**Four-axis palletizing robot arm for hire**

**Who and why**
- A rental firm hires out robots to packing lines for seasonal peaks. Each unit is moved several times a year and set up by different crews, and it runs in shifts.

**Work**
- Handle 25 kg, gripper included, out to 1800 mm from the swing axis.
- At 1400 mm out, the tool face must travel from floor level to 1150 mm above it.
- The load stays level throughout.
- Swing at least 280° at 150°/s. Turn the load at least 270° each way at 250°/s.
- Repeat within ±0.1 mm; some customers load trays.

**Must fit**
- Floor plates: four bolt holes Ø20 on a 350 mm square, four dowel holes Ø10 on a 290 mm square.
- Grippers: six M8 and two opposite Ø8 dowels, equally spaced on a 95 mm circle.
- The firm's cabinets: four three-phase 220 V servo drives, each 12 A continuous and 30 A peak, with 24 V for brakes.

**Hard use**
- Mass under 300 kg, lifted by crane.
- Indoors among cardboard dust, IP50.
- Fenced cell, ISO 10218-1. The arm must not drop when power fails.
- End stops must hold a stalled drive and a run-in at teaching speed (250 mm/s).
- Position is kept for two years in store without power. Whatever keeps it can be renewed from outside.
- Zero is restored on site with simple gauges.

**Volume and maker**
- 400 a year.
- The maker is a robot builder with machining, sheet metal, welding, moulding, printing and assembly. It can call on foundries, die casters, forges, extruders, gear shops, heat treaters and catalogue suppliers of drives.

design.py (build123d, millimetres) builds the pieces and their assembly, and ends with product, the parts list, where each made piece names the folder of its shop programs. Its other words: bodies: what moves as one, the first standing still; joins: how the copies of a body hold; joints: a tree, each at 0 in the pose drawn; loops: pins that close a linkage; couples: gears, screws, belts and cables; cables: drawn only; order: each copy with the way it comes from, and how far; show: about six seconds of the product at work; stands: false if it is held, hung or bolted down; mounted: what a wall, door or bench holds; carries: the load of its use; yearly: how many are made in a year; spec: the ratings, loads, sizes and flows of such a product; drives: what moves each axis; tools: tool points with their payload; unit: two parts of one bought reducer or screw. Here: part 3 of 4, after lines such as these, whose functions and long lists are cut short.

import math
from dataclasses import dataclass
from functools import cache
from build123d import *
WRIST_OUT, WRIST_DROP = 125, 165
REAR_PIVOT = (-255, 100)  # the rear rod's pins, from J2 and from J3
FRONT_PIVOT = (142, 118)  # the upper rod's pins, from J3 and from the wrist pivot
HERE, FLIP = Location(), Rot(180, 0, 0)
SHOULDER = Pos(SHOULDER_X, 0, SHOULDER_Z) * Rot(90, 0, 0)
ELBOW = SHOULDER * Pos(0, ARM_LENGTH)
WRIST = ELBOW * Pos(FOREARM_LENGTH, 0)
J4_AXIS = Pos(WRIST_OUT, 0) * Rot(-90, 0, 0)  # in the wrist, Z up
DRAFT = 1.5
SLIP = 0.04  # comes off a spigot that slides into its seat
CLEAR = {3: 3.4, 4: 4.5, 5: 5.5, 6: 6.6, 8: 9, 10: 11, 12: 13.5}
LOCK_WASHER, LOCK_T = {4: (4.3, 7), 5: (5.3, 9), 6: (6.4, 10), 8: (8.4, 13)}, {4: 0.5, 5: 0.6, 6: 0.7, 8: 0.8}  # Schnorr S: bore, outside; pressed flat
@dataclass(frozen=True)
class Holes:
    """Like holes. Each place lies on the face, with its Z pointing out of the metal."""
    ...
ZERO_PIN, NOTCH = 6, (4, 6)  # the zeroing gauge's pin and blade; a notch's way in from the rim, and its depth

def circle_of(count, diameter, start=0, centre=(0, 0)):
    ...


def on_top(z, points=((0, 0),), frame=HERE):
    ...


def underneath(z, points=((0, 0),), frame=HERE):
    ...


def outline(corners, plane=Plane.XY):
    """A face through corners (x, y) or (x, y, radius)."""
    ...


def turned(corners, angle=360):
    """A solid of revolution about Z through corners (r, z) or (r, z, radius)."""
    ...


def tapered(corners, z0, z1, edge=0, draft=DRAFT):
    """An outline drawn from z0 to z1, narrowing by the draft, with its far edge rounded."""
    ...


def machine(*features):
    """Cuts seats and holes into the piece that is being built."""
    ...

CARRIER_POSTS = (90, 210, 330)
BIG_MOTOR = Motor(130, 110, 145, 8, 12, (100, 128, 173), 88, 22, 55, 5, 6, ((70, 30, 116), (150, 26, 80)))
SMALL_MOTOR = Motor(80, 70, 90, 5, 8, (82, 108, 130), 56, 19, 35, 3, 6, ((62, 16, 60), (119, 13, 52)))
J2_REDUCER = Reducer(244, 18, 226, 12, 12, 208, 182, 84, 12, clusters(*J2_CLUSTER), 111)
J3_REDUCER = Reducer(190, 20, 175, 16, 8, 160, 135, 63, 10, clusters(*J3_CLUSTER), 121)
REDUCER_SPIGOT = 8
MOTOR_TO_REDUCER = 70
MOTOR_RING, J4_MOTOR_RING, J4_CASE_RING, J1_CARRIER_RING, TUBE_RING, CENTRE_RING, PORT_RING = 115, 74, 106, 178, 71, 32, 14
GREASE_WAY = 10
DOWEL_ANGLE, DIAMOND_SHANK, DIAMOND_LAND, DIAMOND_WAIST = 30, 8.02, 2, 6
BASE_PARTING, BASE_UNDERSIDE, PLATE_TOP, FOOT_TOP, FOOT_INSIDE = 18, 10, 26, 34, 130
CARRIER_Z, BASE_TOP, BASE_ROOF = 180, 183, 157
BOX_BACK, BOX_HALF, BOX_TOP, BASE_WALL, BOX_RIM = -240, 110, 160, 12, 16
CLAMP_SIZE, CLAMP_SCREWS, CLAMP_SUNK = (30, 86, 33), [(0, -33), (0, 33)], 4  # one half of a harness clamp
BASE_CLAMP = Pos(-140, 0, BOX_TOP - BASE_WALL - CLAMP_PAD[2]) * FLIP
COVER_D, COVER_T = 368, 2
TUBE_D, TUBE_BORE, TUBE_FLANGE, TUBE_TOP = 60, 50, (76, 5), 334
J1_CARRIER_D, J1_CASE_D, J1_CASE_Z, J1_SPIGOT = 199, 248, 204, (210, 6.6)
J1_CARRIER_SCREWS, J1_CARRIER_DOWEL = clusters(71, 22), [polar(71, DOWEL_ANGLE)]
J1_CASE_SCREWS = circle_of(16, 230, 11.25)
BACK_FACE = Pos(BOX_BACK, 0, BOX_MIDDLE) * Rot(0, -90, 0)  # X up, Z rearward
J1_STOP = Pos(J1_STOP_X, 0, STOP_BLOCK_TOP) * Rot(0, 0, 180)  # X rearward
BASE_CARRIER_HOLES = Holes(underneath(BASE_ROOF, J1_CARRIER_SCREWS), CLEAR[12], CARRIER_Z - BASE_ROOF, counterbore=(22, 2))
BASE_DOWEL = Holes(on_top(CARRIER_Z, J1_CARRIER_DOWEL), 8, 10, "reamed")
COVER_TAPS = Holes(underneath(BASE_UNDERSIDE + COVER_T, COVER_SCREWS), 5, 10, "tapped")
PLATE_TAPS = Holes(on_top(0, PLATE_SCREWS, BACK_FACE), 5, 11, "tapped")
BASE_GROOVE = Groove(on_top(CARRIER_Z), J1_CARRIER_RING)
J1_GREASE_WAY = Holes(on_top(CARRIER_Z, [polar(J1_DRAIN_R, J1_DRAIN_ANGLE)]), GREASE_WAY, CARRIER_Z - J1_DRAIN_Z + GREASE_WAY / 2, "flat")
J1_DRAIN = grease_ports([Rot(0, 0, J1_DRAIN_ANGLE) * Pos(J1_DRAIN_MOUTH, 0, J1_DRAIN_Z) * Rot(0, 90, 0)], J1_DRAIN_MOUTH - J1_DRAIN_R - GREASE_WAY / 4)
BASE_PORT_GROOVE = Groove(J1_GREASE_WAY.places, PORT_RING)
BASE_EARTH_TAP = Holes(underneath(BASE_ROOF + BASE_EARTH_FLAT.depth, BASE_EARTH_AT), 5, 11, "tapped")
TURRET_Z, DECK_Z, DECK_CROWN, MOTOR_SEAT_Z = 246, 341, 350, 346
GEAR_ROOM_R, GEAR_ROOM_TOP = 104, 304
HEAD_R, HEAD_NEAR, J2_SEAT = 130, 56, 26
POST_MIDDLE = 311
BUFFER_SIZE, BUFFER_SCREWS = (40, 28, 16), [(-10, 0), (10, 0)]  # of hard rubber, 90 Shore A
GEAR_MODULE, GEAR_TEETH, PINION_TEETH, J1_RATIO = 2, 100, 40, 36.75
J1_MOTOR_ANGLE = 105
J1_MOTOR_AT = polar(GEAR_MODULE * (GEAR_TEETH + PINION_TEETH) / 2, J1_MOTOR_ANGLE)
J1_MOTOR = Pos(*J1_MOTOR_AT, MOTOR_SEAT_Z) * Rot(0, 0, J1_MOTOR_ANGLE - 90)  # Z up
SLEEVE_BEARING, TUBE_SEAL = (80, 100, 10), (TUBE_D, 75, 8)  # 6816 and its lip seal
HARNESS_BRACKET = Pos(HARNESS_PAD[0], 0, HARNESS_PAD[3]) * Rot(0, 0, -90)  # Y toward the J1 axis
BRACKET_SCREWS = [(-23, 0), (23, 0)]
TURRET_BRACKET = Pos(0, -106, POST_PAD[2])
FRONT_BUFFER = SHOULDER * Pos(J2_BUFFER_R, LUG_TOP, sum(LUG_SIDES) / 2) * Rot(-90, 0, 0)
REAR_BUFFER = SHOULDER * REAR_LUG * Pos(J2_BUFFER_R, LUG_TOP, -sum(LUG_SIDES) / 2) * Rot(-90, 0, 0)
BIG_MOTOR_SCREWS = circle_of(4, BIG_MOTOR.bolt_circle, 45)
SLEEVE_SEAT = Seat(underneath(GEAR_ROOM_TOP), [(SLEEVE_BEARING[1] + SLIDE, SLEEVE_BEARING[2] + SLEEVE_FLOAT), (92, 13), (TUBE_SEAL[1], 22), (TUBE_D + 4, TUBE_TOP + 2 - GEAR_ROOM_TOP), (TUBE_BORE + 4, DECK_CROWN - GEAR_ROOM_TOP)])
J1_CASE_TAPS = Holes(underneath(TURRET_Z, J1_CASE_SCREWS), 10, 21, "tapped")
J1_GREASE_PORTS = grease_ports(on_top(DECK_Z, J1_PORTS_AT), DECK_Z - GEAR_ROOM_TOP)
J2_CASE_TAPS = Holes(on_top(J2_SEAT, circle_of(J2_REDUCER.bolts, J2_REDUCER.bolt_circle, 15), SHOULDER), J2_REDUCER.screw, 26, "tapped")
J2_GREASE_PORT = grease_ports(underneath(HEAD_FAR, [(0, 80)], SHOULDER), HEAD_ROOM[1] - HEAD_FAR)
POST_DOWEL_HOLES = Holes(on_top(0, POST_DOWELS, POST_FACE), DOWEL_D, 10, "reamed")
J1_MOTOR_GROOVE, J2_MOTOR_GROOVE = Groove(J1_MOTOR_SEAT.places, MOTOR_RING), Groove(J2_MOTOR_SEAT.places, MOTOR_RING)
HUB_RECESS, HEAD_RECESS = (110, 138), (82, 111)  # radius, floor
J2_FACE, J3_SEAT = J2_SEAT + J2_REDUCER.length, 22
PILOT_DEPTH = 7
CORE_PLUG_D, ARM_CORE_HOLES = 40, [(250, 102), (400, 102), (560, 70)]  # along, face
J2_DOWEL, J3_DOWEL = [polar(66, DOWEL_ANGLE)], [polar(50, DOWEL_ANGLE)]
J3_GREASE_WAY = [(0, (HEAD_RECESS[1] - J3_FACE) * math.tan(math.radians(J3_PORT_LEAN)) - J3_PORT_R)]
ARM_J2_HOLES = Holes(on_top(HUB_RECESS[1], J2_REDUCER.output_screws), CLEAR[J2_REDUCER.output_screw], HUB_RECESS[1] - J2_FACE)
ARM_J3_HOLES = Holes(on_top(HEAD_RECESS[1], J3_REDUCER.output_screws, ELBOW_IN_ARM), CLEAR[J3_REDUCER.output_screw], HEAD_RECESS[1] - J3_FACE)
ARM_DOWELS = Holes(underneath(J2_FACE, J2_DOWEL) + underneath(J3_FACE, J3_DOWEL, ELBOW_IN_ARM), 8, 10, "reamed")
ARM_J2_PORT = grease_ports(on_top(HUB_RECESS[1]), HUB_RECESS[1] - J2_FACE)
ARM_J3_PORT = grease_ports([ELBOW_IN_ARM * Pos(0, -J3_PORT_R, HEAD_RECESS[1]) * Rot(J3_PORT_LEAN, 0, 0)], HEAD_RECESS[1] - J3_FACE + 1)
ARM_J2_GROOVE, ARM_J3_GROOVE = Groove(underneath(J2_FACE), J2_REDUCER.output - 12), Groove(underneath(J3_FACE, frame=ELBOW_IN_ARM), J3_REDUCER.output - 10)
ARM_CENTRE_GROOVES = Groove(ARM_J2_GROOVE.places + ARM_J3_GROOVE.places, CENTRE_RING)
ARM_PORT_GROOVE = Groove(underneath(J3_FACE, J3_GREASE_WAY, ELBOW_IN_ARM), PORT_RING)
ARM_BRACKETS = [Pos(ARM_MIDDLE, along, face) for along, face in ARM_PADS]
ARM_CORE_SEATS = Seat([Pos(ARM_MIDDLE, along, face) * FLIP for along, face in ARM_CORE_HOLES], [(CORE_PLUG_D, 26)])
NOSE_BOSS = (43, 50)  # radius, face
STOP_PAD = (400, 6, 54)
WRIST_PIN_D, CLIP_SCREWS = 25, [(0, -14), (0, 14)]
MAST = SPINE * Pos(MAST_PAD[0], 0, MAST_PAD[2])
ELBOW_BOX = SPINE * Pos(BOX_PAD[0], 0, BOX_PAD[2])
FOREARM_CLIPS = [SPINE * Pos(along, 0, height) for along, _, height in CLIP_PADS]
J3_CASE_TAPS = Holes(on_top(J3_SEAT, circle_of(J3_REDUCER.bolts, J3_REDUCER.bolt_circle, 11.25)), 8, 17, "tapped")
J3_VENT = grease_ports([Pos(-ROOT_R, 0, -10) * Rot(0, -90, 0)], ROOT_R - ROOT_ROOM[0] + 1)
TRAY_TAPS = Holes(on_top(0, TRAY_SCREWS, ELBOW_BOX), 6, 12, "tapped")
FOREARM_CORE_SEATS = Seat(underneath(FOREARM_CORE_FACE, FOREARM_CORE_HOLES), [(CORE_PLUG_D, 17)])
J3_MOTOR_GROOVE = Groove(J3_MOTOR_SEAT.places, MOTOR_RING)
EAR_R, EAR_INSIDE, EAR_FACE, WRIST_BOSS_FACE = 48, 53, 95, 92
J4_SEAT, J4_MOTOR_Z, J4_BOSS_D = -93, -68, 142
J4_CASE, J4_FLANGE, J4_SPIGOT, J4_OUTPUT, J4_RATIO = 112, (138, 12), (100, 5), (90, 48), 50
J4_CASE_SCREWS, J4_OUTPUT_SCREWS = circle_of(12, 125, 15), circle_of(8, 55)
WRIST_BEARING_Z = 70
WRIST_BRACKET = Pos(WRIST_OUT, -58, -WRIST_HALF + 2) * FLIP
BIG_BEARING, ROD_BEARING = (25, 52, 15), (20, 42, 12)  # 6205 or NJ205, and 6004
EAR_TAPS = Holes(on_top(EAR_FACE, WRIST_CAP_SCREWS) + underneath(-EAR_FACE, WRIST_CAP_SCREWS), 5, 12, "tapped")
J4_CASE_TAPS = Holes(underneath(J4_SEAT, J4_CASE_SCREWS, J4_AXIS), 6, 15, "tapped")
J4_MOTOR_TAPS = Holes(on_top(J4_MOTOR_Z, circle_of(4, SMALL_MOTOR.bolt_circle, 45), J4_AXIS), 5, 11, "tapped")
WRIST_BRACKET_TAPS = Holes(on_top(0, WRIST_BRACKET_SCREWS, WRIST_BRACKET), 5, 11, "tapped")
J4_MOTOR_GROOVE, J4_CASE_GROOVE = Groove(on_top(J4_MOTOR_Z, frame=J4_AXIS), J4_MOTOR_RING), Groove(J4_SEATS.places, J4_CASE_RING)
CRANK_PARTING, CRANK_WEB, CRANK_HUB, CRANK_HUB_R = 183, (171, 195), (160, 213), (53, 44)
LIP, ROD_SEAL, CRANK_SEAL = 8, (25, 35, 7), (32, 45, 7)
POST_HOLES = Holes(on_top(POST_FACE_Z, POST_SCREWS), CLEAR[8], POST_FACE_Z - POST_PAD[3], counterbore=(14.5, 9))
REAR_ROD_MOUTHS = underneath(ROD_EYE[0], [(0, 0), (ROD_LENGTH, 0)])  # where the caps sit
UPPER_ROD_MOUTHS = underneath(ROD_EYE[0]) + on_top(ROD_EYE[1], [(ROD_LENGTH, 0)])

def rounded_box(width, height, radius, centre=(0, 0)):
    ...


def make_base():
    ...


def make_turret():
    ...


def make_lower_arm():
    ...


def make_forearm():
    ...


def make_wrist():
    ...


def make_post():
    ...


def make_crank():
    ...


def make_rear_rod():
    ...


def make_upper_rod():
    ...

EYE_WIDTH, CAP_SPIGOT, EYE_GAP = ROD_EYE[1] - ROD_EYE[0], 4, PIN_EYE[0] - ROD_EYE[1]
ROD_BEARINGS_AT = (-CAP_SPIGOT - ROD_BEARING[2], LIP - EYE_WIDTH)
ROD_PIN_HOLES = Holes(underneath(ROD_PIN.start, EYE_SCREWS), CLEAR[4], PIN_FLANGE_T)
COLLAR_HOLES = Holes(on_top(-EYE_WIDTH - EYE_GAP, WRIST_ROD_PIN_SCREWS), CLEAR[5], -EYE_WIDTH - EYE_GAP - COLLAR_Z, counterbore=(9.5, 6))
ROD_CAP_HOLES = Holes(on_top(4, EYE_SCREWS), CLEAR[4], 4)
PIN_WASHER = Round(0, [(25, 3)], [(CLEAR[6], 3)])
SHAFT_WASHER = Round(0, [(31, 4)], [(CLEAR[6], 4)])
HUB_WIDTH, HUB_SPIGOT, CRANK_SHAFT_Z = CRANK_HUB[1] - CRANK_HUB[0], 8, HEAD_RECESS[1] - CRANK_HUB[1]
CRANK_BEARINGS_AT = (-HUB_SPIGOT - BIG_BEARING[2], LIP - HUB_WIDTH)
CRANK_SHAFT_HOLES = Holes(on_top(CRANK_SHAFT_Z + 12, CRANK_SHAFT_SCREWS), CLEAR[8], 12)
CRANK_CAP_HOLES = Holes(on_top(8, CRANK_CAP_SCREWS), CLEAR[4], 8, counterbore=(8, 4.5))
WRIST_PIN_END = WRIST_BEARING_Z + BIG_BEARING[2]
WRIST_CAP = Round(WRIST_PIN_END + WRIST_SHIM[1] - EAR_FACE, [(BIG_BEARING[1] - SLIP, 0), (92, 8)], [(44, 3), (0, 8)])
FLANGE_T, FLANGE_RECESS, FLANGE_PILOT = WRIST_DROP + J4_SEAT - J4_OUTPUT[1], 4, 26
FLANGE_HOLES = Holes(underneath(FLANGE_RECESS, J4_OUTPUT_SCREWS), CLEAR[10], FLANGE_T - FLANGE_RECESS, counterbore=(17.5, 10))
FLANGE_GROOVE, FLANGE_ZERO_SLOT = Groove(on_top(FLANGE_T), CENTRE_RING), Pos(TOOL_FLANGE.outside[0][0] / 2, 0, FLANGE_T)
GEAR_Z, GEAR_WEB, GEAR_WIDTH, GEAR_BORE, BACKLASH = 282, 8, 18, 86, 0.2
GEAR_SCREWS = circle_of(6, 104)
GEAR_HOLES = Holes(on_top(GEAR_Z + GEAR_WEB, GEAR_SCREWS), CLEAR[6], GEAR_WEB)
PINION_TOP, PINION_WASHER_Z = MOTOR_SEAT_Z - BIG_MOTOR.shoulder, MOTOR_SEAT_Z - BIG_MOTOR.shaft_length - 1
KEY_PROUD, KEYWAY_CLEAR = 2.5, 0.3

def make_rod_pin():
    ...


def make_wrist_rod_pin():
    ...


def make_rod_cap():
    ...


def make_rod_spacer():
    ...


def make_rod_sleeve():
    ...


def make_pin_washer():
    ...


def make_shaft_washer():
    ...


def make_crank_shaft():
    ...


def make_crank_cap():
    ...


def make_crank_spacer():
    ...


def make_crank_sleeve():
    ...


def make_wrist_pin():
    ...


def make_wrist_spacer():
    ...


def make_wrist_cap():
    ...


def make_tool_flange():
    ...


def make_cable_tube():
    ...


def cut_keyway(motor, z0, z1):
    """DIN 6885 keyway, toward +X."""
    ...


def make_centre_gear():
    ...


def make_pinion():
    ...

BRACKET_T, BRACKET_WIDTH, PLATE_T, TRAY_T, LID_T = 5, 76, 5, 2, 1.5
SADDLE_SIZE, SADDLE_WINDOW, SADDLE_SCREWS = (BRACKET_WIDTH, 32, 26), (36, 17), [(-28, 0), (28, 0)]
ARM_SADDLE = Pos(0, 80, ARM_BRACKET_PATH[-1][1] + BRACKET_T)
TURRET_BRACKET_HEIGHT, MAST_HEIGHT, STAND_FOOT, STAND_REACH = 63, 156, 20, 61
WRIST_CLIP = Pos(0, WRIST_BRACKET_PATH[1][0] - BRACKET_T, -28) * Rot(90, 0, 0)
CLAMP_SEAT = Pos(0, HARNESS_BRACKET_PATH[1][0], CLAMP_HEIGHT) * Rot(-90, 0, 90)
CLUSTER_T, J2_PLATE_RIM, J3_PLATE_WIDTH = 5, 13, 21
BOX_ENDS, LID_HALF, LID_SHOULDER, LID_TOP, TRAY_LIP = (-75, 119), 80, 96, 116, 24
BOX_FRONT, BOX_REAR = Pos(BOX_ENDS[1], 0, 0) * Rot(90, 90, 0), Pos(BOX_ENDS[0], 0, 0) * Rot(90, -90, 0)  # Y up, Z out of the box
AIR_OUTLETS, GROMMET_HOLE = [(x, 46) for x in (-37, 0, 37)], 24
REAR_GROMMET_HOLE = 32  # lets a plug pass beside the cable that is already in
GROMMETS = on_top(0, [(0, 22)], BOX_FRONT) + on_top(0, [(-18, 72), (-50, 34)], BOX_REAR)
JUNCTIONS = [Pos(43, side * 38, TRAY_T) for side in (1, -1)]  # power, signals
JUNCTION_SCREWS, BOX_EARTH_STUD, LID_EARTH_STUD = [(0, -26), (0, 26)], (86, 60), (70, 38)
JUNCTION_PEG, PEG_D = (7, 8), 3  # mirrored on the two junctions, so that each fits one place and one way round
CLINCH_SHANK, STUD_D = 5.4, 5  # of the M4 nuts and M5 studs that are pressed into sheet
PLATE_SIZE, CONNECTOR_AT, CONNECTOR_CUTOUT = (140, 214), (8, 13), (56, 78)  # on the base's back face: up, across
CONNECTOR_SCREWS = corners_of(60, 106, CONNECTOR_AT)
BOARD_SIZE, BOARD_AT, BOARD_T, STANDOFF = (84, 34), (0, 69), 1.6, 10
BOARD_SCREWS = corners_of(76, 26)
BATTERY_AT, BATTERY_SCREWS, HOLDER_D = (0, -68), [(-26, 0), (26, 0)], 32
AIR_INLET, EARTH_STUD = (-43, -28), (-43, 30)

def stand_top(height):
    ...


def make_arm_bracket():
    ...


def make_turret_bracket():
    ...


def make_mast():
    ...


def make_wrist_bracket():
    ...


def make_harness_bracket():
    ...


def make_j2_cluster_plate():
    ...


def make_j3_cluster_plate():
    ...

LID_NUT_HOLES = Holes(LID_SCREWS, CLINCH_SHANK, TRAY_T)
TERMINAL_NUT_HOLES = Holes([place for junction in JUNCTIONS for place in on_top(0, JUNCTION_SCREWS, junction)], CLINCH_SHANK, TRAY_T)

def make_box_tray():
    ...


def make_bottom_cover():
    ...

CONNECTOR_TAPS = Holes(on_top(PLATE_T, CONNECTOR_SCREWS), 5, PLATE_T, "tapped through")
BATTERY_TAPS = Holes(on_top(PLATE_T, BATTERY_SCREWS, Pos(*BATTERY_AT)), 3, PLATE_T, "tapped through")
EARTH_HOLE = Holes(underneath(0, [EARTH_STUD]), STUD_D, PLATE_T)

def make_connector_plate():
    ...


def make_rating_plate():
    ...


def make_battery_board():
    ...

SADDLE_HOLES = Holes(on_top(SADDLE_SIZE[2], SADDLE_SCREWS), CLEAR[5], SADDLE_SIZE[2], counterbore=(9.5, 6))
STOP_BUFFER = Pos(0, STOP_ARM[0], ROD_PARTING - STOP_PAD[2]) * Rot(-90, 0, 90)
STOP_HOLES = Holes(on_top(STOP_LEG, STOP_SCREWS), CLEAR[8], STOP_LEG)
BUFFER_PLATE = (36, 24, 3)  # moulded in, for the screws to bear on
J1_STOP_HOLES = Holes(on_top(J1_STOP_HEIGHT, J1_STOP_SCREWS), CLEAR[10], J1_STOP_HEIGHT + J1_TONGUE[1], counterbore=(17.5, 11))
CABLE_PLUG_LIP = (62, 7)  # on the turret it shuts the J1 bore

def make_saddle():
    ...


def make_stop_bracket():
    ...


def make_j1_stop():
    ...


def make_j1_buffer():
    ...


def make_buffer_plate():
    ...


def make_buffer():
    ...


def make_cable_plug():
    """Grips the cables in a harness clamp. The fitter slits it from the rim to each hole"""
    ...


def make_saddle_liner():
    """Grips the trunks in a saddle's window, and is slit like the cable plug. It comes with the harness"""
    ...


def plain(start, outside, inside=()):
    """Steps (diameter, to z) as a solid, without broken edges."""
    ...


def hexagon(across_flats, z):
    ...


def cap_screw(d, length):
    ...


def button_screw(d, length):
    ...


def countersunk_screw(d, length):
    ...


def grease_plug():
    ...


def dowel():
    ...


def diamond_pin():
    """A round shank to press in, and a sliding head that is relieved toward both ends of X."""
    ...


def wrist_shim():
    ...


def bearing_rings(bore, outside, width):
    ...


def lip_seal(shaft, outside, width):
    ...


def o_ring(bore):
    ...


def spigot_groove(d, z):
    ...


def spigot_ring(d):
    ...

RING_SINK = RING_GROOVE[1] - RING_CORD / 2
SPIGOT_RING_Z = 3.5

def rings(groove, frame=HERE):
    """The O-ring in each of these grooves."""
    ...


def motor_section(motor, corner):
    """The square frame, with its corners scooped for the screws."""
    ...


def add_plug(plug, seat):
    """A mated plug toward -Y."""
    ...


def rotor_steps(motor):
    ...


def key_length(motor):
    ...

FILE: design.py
def key_place(motor):
    return Pos(motor.shaft / 2 + KEY_PROUD - motor.key, 0, (motor.shaft_length + motor.shoulder) / 2) * Rot(0, 90, 0)


def shaft_key(motor):
    with BuildPart() as key:
        with BuildSketch():
            SlotOverall(key_length(motor), motor.key)
        extrude(amount=motor.key)
    return key.part


def motor_tap(motor):
    return Holes(on_top(motor.shaft_length), 6, 20, "tapped")


def motor_pieces(motor):
    """Stator, brake, encoder and rotor of a servo motor: its face on z = 0, its shaft toward +Z."""
    (stator_end, brake_end, encoder_end), half, scoop = motor.ends, motor.frame / 2, 0.21 * motor.frame
    cavity = plain(-brake_end - 14.1, [(d + (1 if k == 2 else 0.1), z + (-0.1, -0.1, 0.1, 3)[k]) for k, (d, z) in enumerate(rotor_steps(motor))])
    with BuildPart() as stator:
        extrude(outline(rounded_box(motor.frame, motor.frame, 0.1 * motor.frame)), -motor.flange)
        extrude(outline(motor_section(motor, scoop), Plane.XY.offset(-motor.flange)), motor.flange - stator_end)
        with Locations([Rot(0, 0, 90 * k) * Pos(half, y * motor.frame, -(stator_end + motor.flange) / 2) for k in (0, 1, 2) for y in (-0.2, -0.1, 0, 0.1, 0.2)]):
            Box(3, 0.035 * motor.frame, stator_end - motor.flange - 12, mode=Mode.SUBTRACT)  # cooling flutes
        add(plain(0, [(motor.pilot - SLIP, motor.shoulder - 1)]))
        add_plug(motor.plugs[0], half)
        add(cavity, mode=Mode.SUBTRACT)
        machine(Holes(underneath(-motor.flange, circle_of(4, motor.bolt_circle, 45)), CLEAR[motor.screw], motor.flange))
    with BuildPart() as brake:
        extrude(outline(motor_section(motor, scoop), Plane.XY.offset(-stator_end)), stator_end - brake_end)
        add(cavity, mode=Mode.SUBTRACT)
    with BuildPart() as encoder:
        add(turned([(0, -encoder_end), (motor.cap / 2 - 1, -encoder_end, 6), (motor.cap / 2, -brake_end), (0, -brake_end)]))
        add_plug(motor.plugs[1], motor.cap / 2)
        with Locations([Rot(0, 0, side + a) * Pos(motor.cap / 2, 0, -(brake_end + encoder_end) / 2) for side in (0, 180) for a in (-12, 0, 12)]):
            Box(4, 0.035 * motor.frame, 0.55 * (encoder_end - brake_end), mode=Mode.SUBTRACT)  # flutes
        add(cavity, mode=Mode.SUBTRACT)
    with BuildPart() as rotor:
        add(plain(-brake_end - 14, [*rotor_steps(motor), (motor.shaft, motor.shaft_length)]))
        add(key_place(motor) * shaft_key(motor), mode=Mode.SUBTRACT)
        machine(motor_tap(motor))
    return stator.part, brake.part, encoder.part, rotor.part


INPUT_SCREW_Z = BIG_MOTOR.shaft_length - MOTOR_TO_REDUCER + 14


def carrier_taps(reducer):
    return Holes(on_top(reducer.length, reducer.output_screws), reducer.output_screw, 22, "tapped")


def cycloidal_pieces(reducer, dowel_at, grease_at=()):
    """Case, carrier and input gear."""
    case_end, hub = reducer.length - PILOT_DEPTH - 3, reducer.output - 8
    collar = [(hub, 8), (hub + 16, case_end - 10), (hub, case_end + 1)]
    shaft_end = BIG_MOTOR.shaft_length - MOTOR_TO_REDUCER
    with BuildPart() as case:
        add(plain(-REDUCER_SPIGOT, [(reducer.body - SLIP, 0), (reducer.flange, reducer.flange_t), (reducer.body - 6, case_end)],
                  [(hub + 0.1, 7.95), (hub + 16.1, case_end - 9.95), (hub + 0.1, case_end)]))
        add(spigot_groove(reducer.body, -SPIGOT_RING_Z), mode=Mode.SUBTRACT)
        machine(Holes(on_top(reducer.flange_t, circle_of(reducer.bolts, reducer.bolt_circle, 180 / reducer.bolts)), CLEAR[reducer.screw], reducer.flange_t))
    with BuildPart() as carrier:
        add(plain(2 - REDUCER_SPIGOT, [*collar, (reducer.output - SLIP, reducer.length)], [(26.1, reducer.length)]))
        machine(carrier_taps(reducer), Holes(on_top(reducer.length, dowel_at), 8, 11, "flat"), Holes(on_top(reducer.length, grease_at), GREASE_WAY, reducer.length + REDUCER_SPIGOT))
    with BuildPart() as gear:
        add(plain(BIG_MOTOR.shoulder - MOTOR_TO_REDUCER, [(40, -REDUCER_SPIGOT), (26, reducer.length - 16)], [(BIG_MOTOR.shaft, shaft_end + 1), (CLEAR[6], INPUT_SCREW_Z), (14, reducer.length - 16)]))
        cut_keyway(BIG_MOTOR, -MOTOR_TO_REDUCER, shaft_end + 1)
    return case.part, carrier.part, gear.part


J1_CARRIER_TAPS = Holes(underneath(CARRIER_Z, J1_CARRIER_SCREWS), 12, 22, "tapped")
SLEEVE_TAPS = Holes(on_top(GEAR_Z, GEAR_SCREWS), 6, 12, "tapped through")

def hollow_cycloidal_pieces():
    """Case, carrier and input sleeve of the J1 reducer, at their heights in the product."""
    top = TURRET_Z + J1_SPIGOT[1]
    with BuildPart() as case:
        add(plain(J1_CASE_Z, [(J1_CASE_D, TURRET_Z), (J1_SPIGOT[0] - SLIP, top)], [(176.1, 213.95), (192.1, 240.05), (176.1, top)]))
        add(spigot_groove(J1_SPIGOT[0], TURRET_Z + SPIGOT_RING_Z), mode=Mode.SUBTRACT)
        machine(Holes(underneath(J1_CASE_Z, J1_CASE_SCREWS), CLEAR[10], TURRET_Z - J1_CASE_Z))
    with BuildPart() as carrier:
        add(plain(CARRIER_Z, [(J1_CARRIER_D - SLIP, J1_CASE_Z - 1), (176, 214), (192, 240), (176, top)], [(TUBE_D + 2, 219.95), (90.1, 230.05), (80.1, top)]))
        machine(J1_CARRIER_TAPS, Holes(on_top(0, frame=BASE_DOWEL.places[0] * FLIP), 8, 11, "flat"), Holes([J1_GREASE_WAY.places[0] * FLIP], GREASE_WAY, top - CARRIER_Z))
    with BuildPart() as sleeve:
        end = GEAR_ROOM_TOP + SLEEVE_BEARING[2]
        add(plain(220, [(90, 230), (80, GEAR_Z - 12), (120, GEAR_Z), (GEAR_BORE - SLIP, GEAR_ROOM_TOP), (SLEEVE_BEARING[0], end)], [(TUBE_D + 4, end)]))
        machine(SLEEVE_TAPS)
    return case.part, carrier.part, sleeve.part


J4_OUTPUT_TAPS = Holes(on_top(J4_OUTPUT[1], J4_OUTPUT_SCREWS), 10, 18, "tapped")
J4_MOTOR_FACE = J4_SEAT - J4_MOTOR_Z
J4_SCREW_Z = J4_MOTOR_FACE + SMALL_MOTOR.shaft_length + 5


def strain_wave_pieces():
    """Circular spline in its case, flexspline with the crossed-roller output, and wave generator. Z runs to the output."""
    output, length = J4_OUTPUT
    with BuildPart() as case:
        add(plain(-J4_SPIGOT[1], [(J4_SPIGOT[0] - SLIP, 0), (J4_FLANGE[0], J4_FLANGE[1]), (J4_CASE, 30), (J4_CASE - 2, 31), (J4_CASE, length - 1.5)],
                  [(82.1, 23.95), (output + 0.1, 31.95), (output + 10.1, 42.05), (output + 0.1, length - 1.5)]))
        with Locations([Rot(0, 0, 22.5 * (k + 0.5)) * Pos(J4_CASE / 2, 0, length - 1.5) for k in range(16)]):
            Cylinder(3.5, 6, mode=Mode.SUBTRACT)  # where the heads of its own screws break through the rim
        with Locations((J4_CASE / 2, 0, length - 1.5)):
            Box(5, ZERO_PIN, 50, mode=Mode.SUBTRACT)  # zero mark
        machine(Holes(on_top(J4_FLANGE[1], J4_CASE_SCREWS), CLEAR[6], J4_FLANGE[1]))
    with BuildPart() as flexspline:
        add(plain(-2, [(82, 24), (output, 32), (output + 10, 42), (output, length)], [(80, 24), (FLANGE_PILOT, length)]))
        machine(J4_OUTPUT_TAPS)
    with BuildPart() as generator:
        add(plain(J4_MOTOR_FACE + SMALL_MOTOR.shoulder, [(36, -1), (79.9, J4_SCREW_Z)], [(SMALL_MOTOR.shaft, J4_SCREW_Z - 4), (CLEAR[6], J4_SCREW_Z)]))
        cut_keyway(SMALL_MOTOR, J4_MOTOR_FACE, J4_SCREW_Z - 4)
    return case.part, flexspline.part, generator.part


CLIP_FOOT, CLIP_CENTRE = 11, 11


def cable_clip():
    with BuildPart() as clip:
        side = [(-19, 0), (19, 0), (19, CLIP_FOOT), (9.8, CLIP_FOOT), (9.8, 22, 9), (-9.8, 22, 9), (-9.8, CLIP_FOOT), (-19, CLIP_FOOT)]
        extrude(outline(side, Plane.YZ), 7, both=True)
        with Locations(Pos(0, 0, CLIP_CENTRE) * Rot(0, 90, 0)):
            Cylinder(7.5, 14, mode=Mode.SUBTRACT)
        machine(Holes(on_top(CLIP_FOOT, CLIP_SCREWS), CLEAR[4], CLIP_FOOT))
    return clip.part


def clamp_half():
    """Its back lies on z = 0."""
    with BuildPart() as half:
        Box(*CLAMP_SIZE, align=(Align.CENTER, Align.CENTER, Align.MIN))
        with Locations(Pos(0, 0, CLAMP_SIZE[2]) * Rot(0, 90, 0)):
            Cylinder(TUBE_BORE / 2, CLAMP_SIZE[0], mode=Mode.SUBTRACT)
        machine(Holes(underneath(0, CLAMP_SCREWS), CLEAR[6], CLAMP_SIZE[2], counterbore=(11, CLAMP_SUNK)))
    return half.part


def core_plug():
    return plain(-7, [(CORE_PLUG_D + 0.6, 0), (CORE_PLUG_D + 6, 1.5)], [(CORE_PLUG_D - 4, -0.5), (0, 1.5)])


def tube_bush():
    return plain(-12, [(TUBE_BORE + 0.1, 0), (TUBE_D, 2)], [(TUBE_BORE - 4, 0), (TUBE_BORE - 2, 2)])


def grommet(hole):
    return plain(-TRAY_T - 2, [(hole + 4, -TRAY_T), (hole, 0), (hole + 4, 2)], [(hole - 2.5, 2)])


OUTLET_THREAD, INLET_THREAD = 10, 16


def air_fitting(thread):
    """Push-in fitting: its hexagon bears on z = 0, its M12 thread points to -Z."""
    with BuildPart() as fitting:
        add(plain(-thread, [(12, 0), (16, 15), (12, 17), (15, 19)]))
        extrude(hexagon(17, 0), 6)
        add(plain(-thread, [(6.2, 19)]), mode=Mode.SUBTRACT)
    return fitting.part


def air_nut():
    with BuildPart() as nut:
        extrude(hexagon(17, 0), 5)
        Cylinder(6, 12, mode=Mode.SUBTRACT)
    return nut.part


MANIFOLD_TAPS, MANIFOLD_DEPTH = Holes(on_top(0, AIR_OUTLETS), 12, 10, "flat", fine=1), 20


def air_manifold():
    with BuildPart() as manifold:
        extrude(outline(rounded_box(100, 18, 2, AIR_OUTLETS[1])), -MANIFOLD_DEPTH)
        with Locations(Pos(*AIR_OUTLETS[1], -13) * Rot(0, 90, 0)):
            Cylinder(3.1, 82, mode=Mode.SUBTRACT)
        machine(MANIFOLD_TAPS, Holes(underneath(-MANIFOLD_DEPTH, AIR_OUTLETS[1:2]), 6.2, 8))
    return manifold.part


JUNCTION_SIZE, JUNCTION_FOOT, PLUG_LENGTH, PLUG_Z = (26, 42, 36), 4, 22, 20
# The trunks are threaded upward from the base by these plugs, which pass the J1 tube and the box's grommet
POWER_PLUG, SIGNAL_PLUG, PLUG_NECK, SOCKET_LENGTH = 19, 15, 3, 9


def junction_plugs(side):
    """Where the plugs of the trunk, of J3 and of J4 sit on the junction on that side of the box."""
    half = JUNCTION_SIZE[0] / 2
    return [Pos(way * half, side * across, PLUG_Z) * Rot(0, 90 * way, 0) for way, across in ((-1, -10.5), (-1, 10.5), (1, -10.5))]


def junction(side, d, spare=False):
    """A screened housing with the trunk's socket, and the plugs of J3 and J4 mated. spare: a capped socket beside J4's, for a gripper's lead."""
    with BuildPart() as housing:
        extrude(outline(rounded_box(16, 62, 3)), JUNCTION_FOOT)
        Box(*JUNCTION_SIZE, align=(Align.CENTER, Align.CENTER, Align.MIN))
        add(Pos(JUNCTION_PEG[0], side * JUNCTION_PEG[1]) * FLIP * stud(TRAY_T, PEG_D))
        plugs = junction_plugs(side)
        add(plugs[0] * plain(0, [(d - 3, SOCKET_LENGTH)]))
        add([place * plain(0, [(d - 3, PLUG_NECK), (d, 13), (d - 4, PLUG_LENGTH)]) for place in plugs[1:]])
        if spare:
            add(plugs[1] * Pos(0, 0, -JUNCTION_SIZE[0]) * FLIP * plain(0, [(d - 3, 3), (d, 10)]))
        machine(Holes(on_top(JUNCTION_FOOT, JUNCTION_SCREWS), CLEAR[4], JUNCTION_FOOT))
    return housing.part


def trunk_plug(d):
    """Its knurled ring screws onto the junction's socket."""
    with BuildPart() as plug:
        add(plain(PLUG_NECK, [(d, 13), (d - 4, PLUG_LENGTH)], [(d - 3, SOCKET_LENGTH), (0, PLUG_LENGTH)]))
        with Locations([(x, y, PLUG_NECK) for x, y in circle_of(12, d + 1.2)]):
            Cylinder(1, PLUG_LENGTH, mode=Mode.SUBTRACT)
    return plug.part


CONNECTOR_FLANGE, CONNECTOR_HEIGHT, CONNECTOR_INSERT = 5, 32, 10


def connector_housing():
    with BuildPart() as housing:
        extrude(outline(rounded_box(76, 118, 6)), CONNECTOR_FLANGE)
        extrude(outline(rounded_box(78, 94, 8)), CONNECTOR_HEIGHT)
        extrude(outline(rounded_box(*(side - 4 for side in CONNECTOR_CUTOUT), 4)), -CONNECTOR_INSERT)
        extrude(outline(rounded_box(66, 82, 5), Plane.XY.offset(CONNECTOR_HEIGHT)), -14, mode=Mode.SUBTRACT)
        machine(Holes(on_top(CONNECTOR_FLANGE, CONNECTOR_SCREWS, Pos(*(-c for c in CONNECTOR_AT))), CLEAR[5], CONNECTOR_FLANGE))
    return housing.part


def connector_hood():
    with BuildPart() as hood:
        add(tapered(rounded_box(82, 94, 9), CONNECTOR_HEIGHT, 94, 5))
        extrude(outline(rounded_box(66, 82, 5), Plane.XY.offset(CONNECTOR_HEIGHT)), -14)
        add([Pos(0, y) * plain(94, [(36, 101), (30, 104), (34, 117)], [(20, 117)]) for y in (-20, 20)])
    return hood.part


BATTERY_FOOT, LUG_T, TOOTHED_T = 2, 1, 0.6
CELL, CELL_FLOOR, HOLDER_NECK, CAP_THREAD = (26.2, 50), -48, 12, (30, 1.5, 10)  # IEC R14; the thread's diameter, pitch and length
HOLDER_END = CELL_FLOOR - 4
HOLDER_THREAD = Holes(on_top(HOLDER_NECK), CAP_THREAD[0], HOLDER_NECK, "flat", fine=CAP_THREAD[1])


def battery_holder():
    """A closed, insulating cup that opens outside the plate; its flange lies on z = 0, and both its tags are on its floor."""
    with BuildPart() as holder:
        extrude(outline(rounded_box(62, 38, 14)), BATTERY_FOOT)
        add(plain(HOLDER_END, [(HOLDER_D, 0), (36, HOLDER_NECK)]))
        add(plain(CELL_FLOOR, [(CELL[0] + 0.6, 0), (CAP_THREAD[0], HOLDER_NECK)]), mode=Mode.SUBTRACT)
        machine(Holes(on_top(BATTERY_FOOT, BATTERY_SCREWS), CLEAR[3], BATTERY_FOOT))
    return holder.part


def battery_cap():
    with BuildPart() as cap:
        add(plain(-CAP_THREAD[2], [(CAP_THREAD[0], 0), (36, 8)]))
        with Locations([(x, y, 8) for x, y in circle_of(12, 38)]):
            Cylinder(2.5, 16, mode=Mode.SUBTRACT)
    return cap.part


def battery_pack():
    return plain(CELL_FLOOR, [(CELL[0], CELL_FLOOR + CELL[1])])


def earth_lug():
    with BuildPart() as lug:
        with BuildSketch():
            Circle(5)
            with Locations((0, -9)):
                Rectangle(5, 14)
            Circle(2.65, mode=Mode.SUBTRACT)
        extrude(amount=LUG_T)
    return lug.part


def toothed_washer():
    return plain(0, [(10, TOOTHED_T)], [(5.3, TOOTHED_T)])


@cache
def lock_washer(d):
    bore, outside = LOCK_WASHER[d]
    return plain(0, [(outside, LOCK_T[d])], [(bore, LOCK_T[d])])


def stud(length, d=STUD_D):
    r = d / 2
    return turned([(0, 0), (r, 0), (r, length - 0.6), (r - 0.6, length), (0, length)])


def lock_nut():
    with BuildPart() as nut:
        extrude(hexagon(8, 0), 4.7)
        add(turned([(0, 4.7), (3.75, 4.7), (3.2, 6.2), (0, 6.2)]))
        Cylinder(STUD_D / 2, 13, mode=Mode.SUBTRACT)
    return nut.part


def clinch_nut():
    return plain(-0.9, [(CLINCH_SHANK, 0), (7.9, 2)], [(4, 2)])


STANDOFF_THREAD, STANDOFF_TAP = 5, Holes(on_top(STANDOFF), 3, 6, "tapped")


def standoff():
    with BuildPart() as post:
        extrude(hexagon(5.5, 0), STANDOFF)
        add(plain(-STANDOFF_THREAD, [(3, 0)]))
        machine(STANDOFF_TAP)
    return post.part


# ================================================================ Places
J2_DRIVE, J3_DRIVE = SHOULDER * Pos(0, 0, J2_SEAT), ELBOW * Pos(0, 0, J3_SEAT)
J4_DRIVE = WRIST * J4_AXIS * Pos(0, 0, J4_SEAT) * FLIP
MOTORS = [J1_MOTOR * Rot(0, 0, 90) * FLIP, J2_DRIVE * Pos(0, 0, -MOTOR_TO_REDUCER), J3_DRIVE * Pos(0, 0, -MOTOR_TO_REDUCER)]
J4_MOTOR = J4_DRIVE * Pos(0, 0, J4_MOTOR_FACE)
GEAR_TURN, PINION_TURN = Rot(0, 0, J1_MOTOR_ANGLE - 180 / GEAR_TEETH), Pos(*J1_MOTOR_AT) * Rot(0, 0, J1_MOTOR_ANGLE)
TOOL = WRIST * J4_AXIS * Pos(0, 0, -WRIST_DROP)
POST = Pos(0, 0, POST_MIDDLE) * Rot(90, 0, 0)
REAR_ROD, UPPER_ROD = ELBOW * Pos(*REAR_PIVOT) * Rot(0, 0, -90), ELBOW * Pos(*FRONT_PIVOT)
EYES = [REAR_ROD * mouth for mouth in REAR_ROD_MOUTHS] + [UPPER_ROD * mouth for mouth in UPPER_ROD_MOUTHS]  # at crank, post, crank, wrist
HUB = ELBOW * Pos(0, 0, CRANK_HUB[1])
WRIST_SIDES = [WRIST, WRIST * FLIP]
STOP = ELBOW * Pos(*STOP_PAD)
BUFFERS = [FRONT_BUFFER, REAR_BUFFER, STOP * STOP_BUFFER]
BRACKET_FEET = [TURRET_BRACKET, *(SHOULDER * pad for pad in ARM_BRACKETS), ELBOW * MAST]
SADDLES = [foot * top for foot, top in zip(BRACKET_FEET, (stand_top(TURRET_BRACKET_HEIGHT), ARM_SADDLE, ARM_SADDLE, stand_top(MAST_HEIGHT)))]
CLIPS = [*(ELBOW * clip for clip in FOREARM_CLIPS), WRIST * WRIST_BRACKET * WRIST_CLIP]
BOX = ELBOW * ELBOW_BOX
CONNECTOR = BACK_FACE * Pos(*CONNECTOR_AT, PLATE_T)
BOARD = BACK_FACE * Pos(*BOARD_AT, -STANDOFF) * FLIP
BATTERY = BACK_FACE * Pos(*BATTERY_AT, PLATE_T)
EARTHS = [BACK_FACE * EARTH_HOLE.places[0], BOX * Pos(*BOX_EARTH_STUD, TRAY_T), BOX * Pos(*LID_EARTH_STUD, LID_TOP - LID_T) * FLIP]
BASE_EARTH = BASE_EARTH_TAP.places[0] * Rot(0, 0, -90)
HARNESS_CLAMPS = [BASE_CLAMP, HARNESS_BRACKET * CLAMP_SEAT]
TURRET_PLUG = Pos(0, 0, DECK_CROWN + CABLE_PLUG_LIP[1])
RATING = Pos(0, -BOX_HALF, BASE_PARTING) * Rot(90 - DRAFT, 0, 0) * Pos(-182, 77)


# The harness is gripped in the base's box and on the turret's crown. Between the clamps it lies free in a coil round the bell and rises
# through the J1 tube: 1 m for 160 degrees each way, within the 180 degrees a metre that torsion cable bears
COIL_R, COIL_LOW = 50, 40
COIL_START = (BASE_CLAMP * Pos(CLAMP_SIZE[0] / 2, 0, CLAMP_SIZE[2])).position
COIL = [COIL_START, (-88, 0, COIL_START.Z), (-45, -88, 100), (75, -80, 75), (105, 30, 52), (30, 118, COIL_LOW), (-85, 100, COIL_LOW), (-125, 0, COIL_LOW), (0, 0, COIL_LOW), (0, 0, BASE_ROOF)]


def bends(radius, corners):
    """Straights from corner to corner, joined by bends: place and heading at both ends of each straight."""
    points = [Vector(corner) for corner in corners]
    ways = [(b - a).normalized() for a, b in zip(points, points[1:])]
    stops = [(points[0], ways[0])]
    for here, into, on in zip(points[1:], ways, ways[1:]):
        reach = radius * math.tan(math.radians(into.get_angle(on)) / 2)
        stops += [(here - into * reach, into), (here + on * reach, on)]
    return [*stops, (points[-1], ways[-1])]


@cache
def coil_sections():
    """Across the harness, from the base's clamp to the tube. With J1 at zero it has no twist."""
    across, along, sections = Vector(1, 0, 0), Vector(0, 0, 1), []
    for at, way in bends(COIL_R, COIL)[::-1]:
        across, along = across - (along + way) * (across.dot(way) / (1 + along.dot(way))), way
        sections.insert(0, Plane(at, x_dir=across, z_dir=way).location)
    return sections


BASE_PLUG = coil_sections()[0] * Pos(0, 0, -CLAMP_SIZE[0])


def screws(holes, grip, part, frame=HERE):
    """One part at each hole, grip above its face."""
    return [frame * place * Pos(0, 0, grip) * part for place in holes.places]


def clinched(holes, part):
    """One part at the far mouth of each hole in the elbow box's tray."""
    return [BOX * place * Pos(0, 0, -TRAY_T) * FLIP * part for place in holes.places]


def at_each(frames, points, z, part):
    return [place * part for frame in frames for place in on_top(z, points, frame)]


if __name__ == "__main__":
    stator, brake, encoder, rotor = motor_pieces(BIG_MOTOR)
    j4_stator, j4_brake, j4_encoder, j4_rotor = motor_pieces(SMALL_MOTOR)
    j1_case, j1_carrier, j1_sleeve = hollow_cycloidal_pieces()
    j2_case, j2_carrier, j2_input = cycloidal_pieces(J2_REDUCER, J2_DOWEL)
    j3_case, j3_carrier, j3_input = cycloidal_pieces(J3_REDUCER, J3_DOWEL, J3_GREASE_WAY)
    j4_case, j4_flexspline, j4_generator = strain_wave_pieces()
    sleeve_inner, sleeve_outer = bearing_rings(*SLEEVE_BEARING)
    rod_inner, rod_outer = bearing_rings(*ROD_BEARING)
    big_inner, big_outer = bearing_rings(*BIG_BEARING)
    rod_pin, rod_cap, rod_spacer, pin_washer, shaft_washer = make_rod_pin(), make_rod_cap(), make_rod_spacer(), make_pin_washer(), make_shaft_washer()
    rod_sleeve, wrist_cap, arm_bracket, saddle, liner, buffer = make_rod_sleeve(), make_wrist_cap(), make_arm_bracket(), make_saddle(), make_saddle_liner(), make_buffer()
    key, pin, clip, plug, outlet, eyelet, post = shaft_key(BIG_MOTOR), dowel(), cable_clip(), core_plug(), air_fitting(OUTLET_THREAD), grommet(REAR_GROMMET_HOLE), standoff()
    buffer_plate, shim, lug, earth_nut, tray_nut = make_buffer_plate(), wrist_shim(), earth_lug(), lock_nut(), clinch_nut()
    rod_seal, cable_plug, half, j2_plate, j3_plate = lip_seal(*ROD_SEAL), make_cable_plug(), clamp_half(), make_j2_cluster_plate(), make_j3_cluster_plate()
    diamond = diamond_pin()
    rod_bearings = [eye * Pos(0, 0, z) for eye in EYES for z in ROD_BEARINGS_AT[::-1]]
    crank_bearings, wrist_bearings = [HUB * Pos(0, 0, z) for z in CRANK_BEARINGS_AT[::-1]], [side * Pos(0, 0, WRIST_BEARING_Z) for side in WRIST_SIDES]
    shaft_ends = [HUB * Pos(0, 0, -HUB_SPIGOT), *(side * Pos(0, 0, WRIST_PIN_END) for side in WRIST_SIDES), PINION_TURN * Pos(0, 0, PINION_WASHER_Z) * FLIP]

    assembly = Compound(children=[
        HERE * make_base(),  # Base-1
        HERE * make_cable_tube(),  # Cable tube-1
        *[place * cable_plug for place in (BASE_PLUG, TURRET_PLUG)],  # Cable plug
        *[clamp * side * half for clamp in HARNESS_CLAMPS for side in (HERE, Pos(0, 0, 2 * CLAMP_SIZE[2]) * FLIP)],  # Clamp half
        *at_each(HARNESS_CLAMPS, CLAMP_SCREWS, 2 * CLAMP_SIZE[2] - CLAMP_SUNK, cap_screw(6, 70)),  # Clamp screw
        Pos(0, 0, BASE_ROOF) * FLIP * tube_bush(),  # Tube bush-1
        Pos(0, 0, BASE_UNDERSIDE) * make_bottom_cover(),  # Bottom cover-1
        *screws(COVER_TAPS, COVER_T, lock_washer(5)),  # Cover lock washer
        *screws(COVER_TAPS, COVER_T + LOCK_T[5], button_screw(5, 10)),  # Cover screw
        BACK_FACE * make_connector_plate(),  # Connector plate-1
        *screws(PLATE_TAPS, PLATE_T, cap_screw(5, 12)),  # Plate screw
        CONNECTOR * connector_housing(),  # Connector housing-1
        CONNECTOR * connector_hood(),  # Connector hood-1
        *screws(CONNECTOR_TAPS, CONNECTOR_FLANGE, cap_screw(5, 10), BACK_FACE),  # Connector screw
        *at_each([BOARD], BOARD_SCREWS, -STANDOFF, post),  # Standoff
        BOARD * make_battery_board(),  # Battery board-1
        *at_each([BOARD], BOARD_SCREWS, BOARD_T, button_screw(3, 6)),  # Small screw
        BATTERY * battery_holder(),  # Battery holder-1
        BATTERY * battery_pack(),  # Battery pack-1
        BATTERY * Pos(0, 0, HOLDER_NECK) * battery_cap(),  # Battery cap-1
        *screws(BATTERY_TAPS, BATTERY_FOOT, button_screw(3, 6), BACK_FACE),  # Small screw
        EARTHS[0] * Pos(0, 0, -PLATE_T) * stud(15),  # Plate stud-1
        *[place * lug for place in (*EARTHS, BASE_EARTH)],  # Earth lug
        BASE_EARTH * Pos(0, 0, LUG_T) * toothed_washer(),  # Earth washer-1
        BASE_EARTH * Pos(0, 0, LUG_T + TOOTHED_T) * cap_screw(5, 10),  # Earth screw-1
        *[place * Pos(0, 0, LUG_T) * earth_nut for place in EARTHS],  # Earth nut
        BACK_FACE * Pos(*AIR_INLET, PLATE_T) * air_fitting(INLET_THREAD),  # Air inlet-1
        BACK_FACE * Pos(*AIR_INLET) * FLIP * air_nut(),  # Air nut-1
        RATING * make_rating_plate(),  # Rating plate-1
        J1_STOP * make_j1_stop(),  # J1 stop-1
        J1_STOP * make_j1_buffer(),  # J1 buffer-1
        *screws(J1_STOP_HOLES, -J1_STOP_HOLES.counterbore[1], cap_screw(10, 35), J1_STOP),  # J1 stop screw

        HERE * j1_carrier,  # J1 carrier-1
        HERE * j1_case,  # J1 case-1
        GEAR_TURN * j1_sleeve,  # J1 input sleeve-1
        *screws(BASE_CARRIER_HOLES, -BASE_CARRIER_HOLES.counterbore[1], cap_screw(12, 40)),  # J1 carrier screw
        *screws(BASE_DOWEL, -10, Rot(0, 0, DOWEL_ANGLE) * diamond),  # Diamond pin
        *rings(BASE_GROOVE),  # J1 carrier ring
        *rings(BASE_PORT_GROOVE),  # Port ring
        Pos(0, 0, CARRIER_Z - RING_SINK) * o_ring(TUBE_RING),  # Tube ring-1
        Pos(0, 0, TURRET_Z + SPIGOT_RING_Z) * o_ring(spigot_ring(J1_SPIGOT[0])),  # J1 case ring-1
        *screws(J1_CASE_TAPS, TURRET_Z - J1_CASE_Z, cap_screw(10, 60)),  # J1 case screw
        GEAR_TURN * make_centre_gear(),  # Centre gear-1
        *screws(GEAR_HOLES, 0, cap_screw(6, 16), GEAR_TURN),  # Gear screw
        Pos(0, 0, GEAR_ROOM_TOP) * sleeve_inner,  # Sleeve bearing inner-1
        Pos(0, 0, GEAR_ROOM_TOP) * sleeve_outer,  # Sleeve bearing outer-1
        Pos(0, 0, GEAR_ROOM_TOP + SLEEVE_SEAT.steps[2][1]) * FLIP * lip_seal(*TUBE_SEAL),  # Tube seal-1
        HERE * make_turret(),  # Turret-1
        PINION_TURN * make_pinion(),  # Pinion-1

        *[motor * stator for motor in MOTORS],  # Stator
        *[motor * brake for motor in MOTORS],  # Brake
        *[motor * encoder for motor in MOTORS],  # Encoder
        *[motor * rotor for motor in MOTORS],  # Rotor
        *[motor * key_place(BIG_MOTOR) * key for motor in MOTORS],  # Key
        *(rings(J1_MOTOR_GROOVE) + rings(J2_MOTOR_GROOVE) + rings(J3_MOTOR_GROOVE, ELBOW)),  # Motor ring
        *at_each([motor * FLIP for motor in MOTORS], BIG_MOTOR_SCREWS, BIG_MOTOR.flange, cap_screw(8, 25)),  # Motor screw
        *[drive * Pos(0, 0, INPUT_SCREW_Z) * cap_screw(6, 30) for drive in (J2_DRIVE, J3_DRIVE)],  # Input screw

        J2_DRIVE * j2_case,  # J2 case-1
        J2_DRIVE * j2_carrier,  # J2 carrier-1
        J2_DRIVE * j2_input,  # J2 input gear-1
        J2_DRIVE * Pos(0, 0, -SPIGOT_RING_Z) * o_ring(spigot_ring(J2_REDUCER.body)),  # J2 case ring-1
        *screws(J2_CASE_TAPS, J2_REDUCER.flange_t, cap_screw(12, 40)),  # J2 case screw
        SHOULDER * make_lower_arm(),  # Lower arm-1
        *rings(ARM_J2_GROOVE, SHOULDER),  # J2 carrier ring
        *rings(ARM_J3_GROOVE, SHOULDER),  # J3 carrier ring
        *rings(ARM_CENTRE_GROOVES, SHOULDER),  # Centre ring
        *rings(ARM_PORT_GROOVE, SHOULDER),  # Port ring
        *[SHOULDER * Pos(0, 0, HUB_RECESS[1]) * Rot(0, 0, angle) * j2_plate for angle in CARRIER_POSTS],  # J2 cluster plate
        *[ELBOW * Pos(0, 0, HEAD_RECESS[1]) * Rot(0, 0, angle) * j3_plate for angle in CARRIER_POSTS],  # J3 cluster plate
        *screws(ARM_J2_HOLES, CLUSTER_T, cap_screw(12, 50), SHOULDER),  # J2 carrier screw
        *screws(ARM_J3_HOLES, CLUSTER_T, cap_screw(10, 50), SHOULDER),  # Carrier screw
        *screws(ARM_DOWELS, -10, Rot(0, 0, -DOWEL_ANGLE) * diamond, SHOULDER),  # Diamond pin
        *(screws(J1_GREASE_PORTS, 0, grease_plug()) + screws(J1_DRAIN, -1, grease_plug()) + screws(J2_GREASE_PORT, 0, grease_plug())),  # Grease plug
        *(screws(ARM_J2_PORT, 0, grease_plug(), SHOULDER) + screws(ARM_J3_PORT, -1, grease_plug(), SHOULDER)),  # Grease plug
        *screws(ARM_CORE_SEATS, 0, plug, SHOULDER),  # Core plug

        J3_DRIVE * j3_case,  # J3 case-1
        J3_DRIVE * j3_carrier,  # J3 carrier-1
        J3_DRIVE * j3_input,  # J3 input gear-1
        J3_DRIVE * Pos(0, 0, -SPIGOT_RING_Z) * o_ring(spigot_ring(J3_REDUCER.body)),  # J3 case ring-1
        *screws(J3_CASE_TAPS, J3_REDUCER.flange_t, cap_screw(8, 35), ELBOW),  # J3 case screw
        ELBOW * make_forearm(),  # Forearm-1
        *screws(FOREARM_CORE_SEATS, 0, plug, ELBOW),  # Core plug
        *screws(J3_VENT, -0.5, grease_plug(), ELBOW),  # Grease plug

        WRIST * make_wrist(),  # Wrist-1
        WRIST * make_wrist_pin(),  # Wrist pin-1
        WRIST_SIDES[1] * Pos(0, 0, NOSE_BOSS[1]) * make_wrist_spacer(),  # Wrist spacer-1
        *[place * big_inner for place in wrist_bearings],  # Wrist bearing inner
        *[place * big_outer for place in wrist_bearings],  # Wrist bearing outer
        *[side * Pos(0, 0, WRIST_PIN_END) * shim for side in WRIST_SIDES],  # Wrist shim
        *[side * Pos(0, 0, EAR_FACE) * wrist_cap for side in WRIST_SIDES],  # Wrist cap
        *screws(EAR_TAPS, WRIST_CAP.end, countersunk_screw(5, 16), WRIST),  # Wrist cap screw

        J4_DRIVE * j4_case,  # J4 case-1
        J4_DRIVE * j4_flexspline,  # J4 flexspline-1
        J4_DRIVE * j4_generator,  # J4 wave generator-1
        *rings(J4_CASE_GROOVE, WRIST),  # J4 case ring
        *screws(J4_CASE_TAPS, J4_FLANGE[1], cap_screw(6, 25), WRIST),  # J4 case screw
        J4_MOTOR * j4_stator,  # J4 stator-1
        J4_MOTOR * j4_brake,  # J4 brake-1
        J4_MOTOR * j4_encoder,  # J4 encoder-1
        J4_MOTOR * j4_rotor,  # J4 rotor-1
        J4_MOTOR * key_place(SMALL_MOTOR) * shaft_key(SMALL_MOTOR),  # J4 key-1
        *rings(J4_MOTOR_GROOVE, WRIST),  # J4 motor ring
        *screws(J4_MOTOR_TAPS, SMALL_MOTOR.flange, cap_screw(5, 16), WRIST),  # J4 motor screw
        J4_DRIVE * Pos(0, 0, J4_SCREW_Z) * lock_washer(6),  # Generator lock washer-1
        J4_DRIVE * Pos(0, 0, J4_SCREW_Z + LOCK_T[6]) * cap_screw(6, 20),  # Generator screw-1
        *rings(FLANGE_GROOVE, TOOL),  # Flange ring
        TOOL * make_tool_flange(),  # Tool flange-1
        *screws(FLANGE_HOLES, -FLANGE_HOLES.counterbore[1], cap_screw(10, 25), TOOL),  # Flange screw

        POST * make_post(),  # Post-1
        *screws(POST_HOLES, -POST_HOLES.counterbore[1], cap_screw(8, 40), POST),  # Post screw
        *screws(POST_DOWEL_HOLES, -10, pin),  # Dowel
        HUB * make_crank_shaft(),  # Crank shaft-1
        *screws(CRANK_SHAFT_HOLES, 0, cap_screw(8, 25), HUB),  # Crank shaft screw
        ELBOW * make_crank(),  # Crank-1
        HUB * Pos(0, 0, -HUB_WIDTH) * lip_seal(*CRANK_SEAL),  # Crank seal-1
        *[place * big_inner for place in crank_bearings],  # Crank bearing inner
        *[place * big_outer for place in crank_bearings],  # Crank bearing outer
        HUB * Pos(0, 0, CRANK_BEARINGS_AT[1] + BIG_BEARING[2]) * make_crank_spacer(),  # Crank spacer-1
        HUB * Pos(0, 0, CRANK_BEARINGS_AT[1] + BIG_BEARING[2]) * make_crank_sleeve(),  # Crank sleeve-1
        *[place * shaft_washer for place in shaft_ends],  # Shaft washer
        *[place * Pos(0, 0, SHAFT_WASHER.end) * lock_washer(6) for place in shaft_ends],  # Shaft lock washer
        *[place * Pos(0, 0, SHAFT_WASHER.end + LOCK_T[6]) * cap_screw(6, 16) for place in shaft_ends],  # Shaft screw
        HUB * make_crank_cap(),  # Crank cap-1
        *screws(CRANK_CAP_HOLES, -CRANK_CAP_HOLES.counterbore[1], cap_screw(4, 10), HUB),  # Crank cap screw
        REAR_ROD * make_rear_rod(),  # Rear rod-1
        UPPER_ROD * make_upper_rod(),  # Upper rod-1
        *[eye * rod_pin for eye in EYES[:3]],  # Rod pin
        *[screw for eye in EYES[:3] for screw in screws(ROD_PIN_HOLES, 0, cap_screw(4, 12), eye)],  # Pin screw
        EYES[3] * make_wrist_rod_pin(),  # Wrist rod pin-1
        *screws(COLLAR_HOLES, -COLLAR_HOLES.counterbore[1], cap_screw(5, 16), EYES[3]),  # Collar screw
        *[eye * Pos(0, 0, -EYE_WIDTH) * rod_seal for eye in EYES],  # Rod seal
        *[place * rod_inner for place in rod_bearings],  # Rod bearing inner
        *[place * rod_outer for place in rod_bearings],  # Rod bearing outer
        *[eye * Pos(0, 0, ROD_BEARINGS_AT[1] + ROD_BEARING[2]) * rod_spacer for eye in EYES],  # Rod spacer
        *[eye * Pos(0, 0, ROD_BEARINGS_AT[1] + ROD_BEARING[2]) * rod_sleeve for eye in EYES],  # Rod sleeve
        *[eye * Pos(0, 0, -CAP_SPIGOT) * pin_washer for eye in EYES],  # Pin washer
        *[eye * Pos(0, 0, PIN_WASHER.end - CAP_SPIGOT) * lock_washer(6) for eye in EYES],  # Pin lock washer
        *[eye * Pos(0, 0, PIN_WASHER.end - CAP_SPIGOT + LOCK_T[6]) * cap_screw(6, 16) for eye in EYES],  # Pin end screw
        *[eye * rod_cap for eye in EYES],  # Rod cap
        *[screw for eye in EYES for screw in screws(ROD_CAP_HOLES, 0, cap_screw(4, 10), eye)],  # Rod cap screw

        STOP * make_stop_bracket(),  # Stop bracket-1
        *screws(STOP_HOLES, 0, cap_screw(8, 30), STOP),  # Stop screw
        *[place * buffer for place in BUFFERS],  # Buffer
        *[place * buffer_plate for place in BUFFERS],  # Buffer plate
        *at_each(BUFFERS, BUFFER_SCREWS, BUFFER_PLATE[2], lock_washer(5)),  # Buffer lock washer
        *at_each(BUFFERS, BUFFER_SCREWS, BUFFER_PLATE[2] + LOCK_T[5], cap_screw(5, 12)),  # Buffer screw
        BRACKET_FEET[0] * make_turret_bracket(),  # Turret bracket-1
        *[foot * arm_bracket for foot in BRACKET_FEET[1:3]],  # Arm bracket
        BRACKET_FEET[3] * make_mast(),  # Mast-1
        HARNESS_BRACKET * make_harness_bracket(),  # Harness bracket-1
        *at_each([*BRACKET_FEET, HARNESS_BRACKET], BRACKET_SCREWS, BRACKET_T, lock_washer(8)),  # Bracket lock washer
        *at_each([*BRACKET_FEET, HARNESS_BRACKET], BRACKET_SCREWS, BRACKET_T + LOCK_T[8], cap_screw(8, 18)),  # Bracket screw
        *[place * saddle for place in SADDLES],  # Saddle
        *[place * Pos(0, SADDLE_SIZE[1] / 2, SADDLE_WINDOW[1] / 2) * Rot(90, 0, 0) * liner for place in SADDLES],  # Saddle liner
        *at_each(SADDLES, SADDLE_SCREWS, SADDLE_SIZE[2] - SADDLE_HOLES.counterbore[1], cap_screw(5, 25)),  # Saddle screw
        WRIST * WRIST_BRACKET * make_wrist_bracket(),  # Wrist bracket-1
        *screws(WRIST_BRACKET_TAPS, BRACKET_T, cap_screw(5, 12), WRIST),  # Wrist bracket screw
        *[place * clip for place in CLIPS],  # Cable clip
        *at_each(CLIPS, CLIP_SCREWS, CLIP_FOOT, cap_screw(4, 16)),  # Clip screw
        BOX * make_box_tray(),  # Box tray-1
        *clinched(TERMINAL_NUT_HOLES, tray_nut),  # Tray nut
        *clinched(LID_NUT_HOLES, tray_nut),  # Tray nut
        EARTHS[1] * Pos(0, 0, -TRAY_T) * stud(12),  # Tray stud-1
        *screws(TRAY_TAPS, TRAY_T, lock_washer(6), ELBOW),  # Tray lock washer
        *screws(TRAY_TAPS, TRAY_T + LOCK_T[6], cap_screw(6, 12), ELBOW),  # Tray screw
        BOX * JUNCTIONS[0] * junction(1, POWER_PLUG),  # Power junction-1
        BOX * JUNCTIONS[1] * junction(-1, SIGNAL_PLUG, spare=True),  # Signal junction-1
        BOX * JUNCTIONS[0] * junction_plugs(1)[0] * trunk_plug(POWER_PLUG),  # Power trunk plug-1
        BOX * JUNCTIONS[1] * junction_plugs(-1)[0] * trunk_plug(SIGNAL_PLUG),  # Signal trunk plug-1
        *screws(TERMINAL_NUT_HOLES, JUNCTION_FOOT, button_screw(4, 8), BOX),  # Terminal screw
        BOX * BOX_FRONT * Pos(0, 0, -TRAY_T) * air_manifold(),  # Air manifold-1
        *at_each([BOX * BOX_FRONT], AIR_OUTLETS, 0, outlet),  # Air outlet
        BOX * GROMMETS[0] * grommet(GROMMET_HOLE),  # Grommet-1
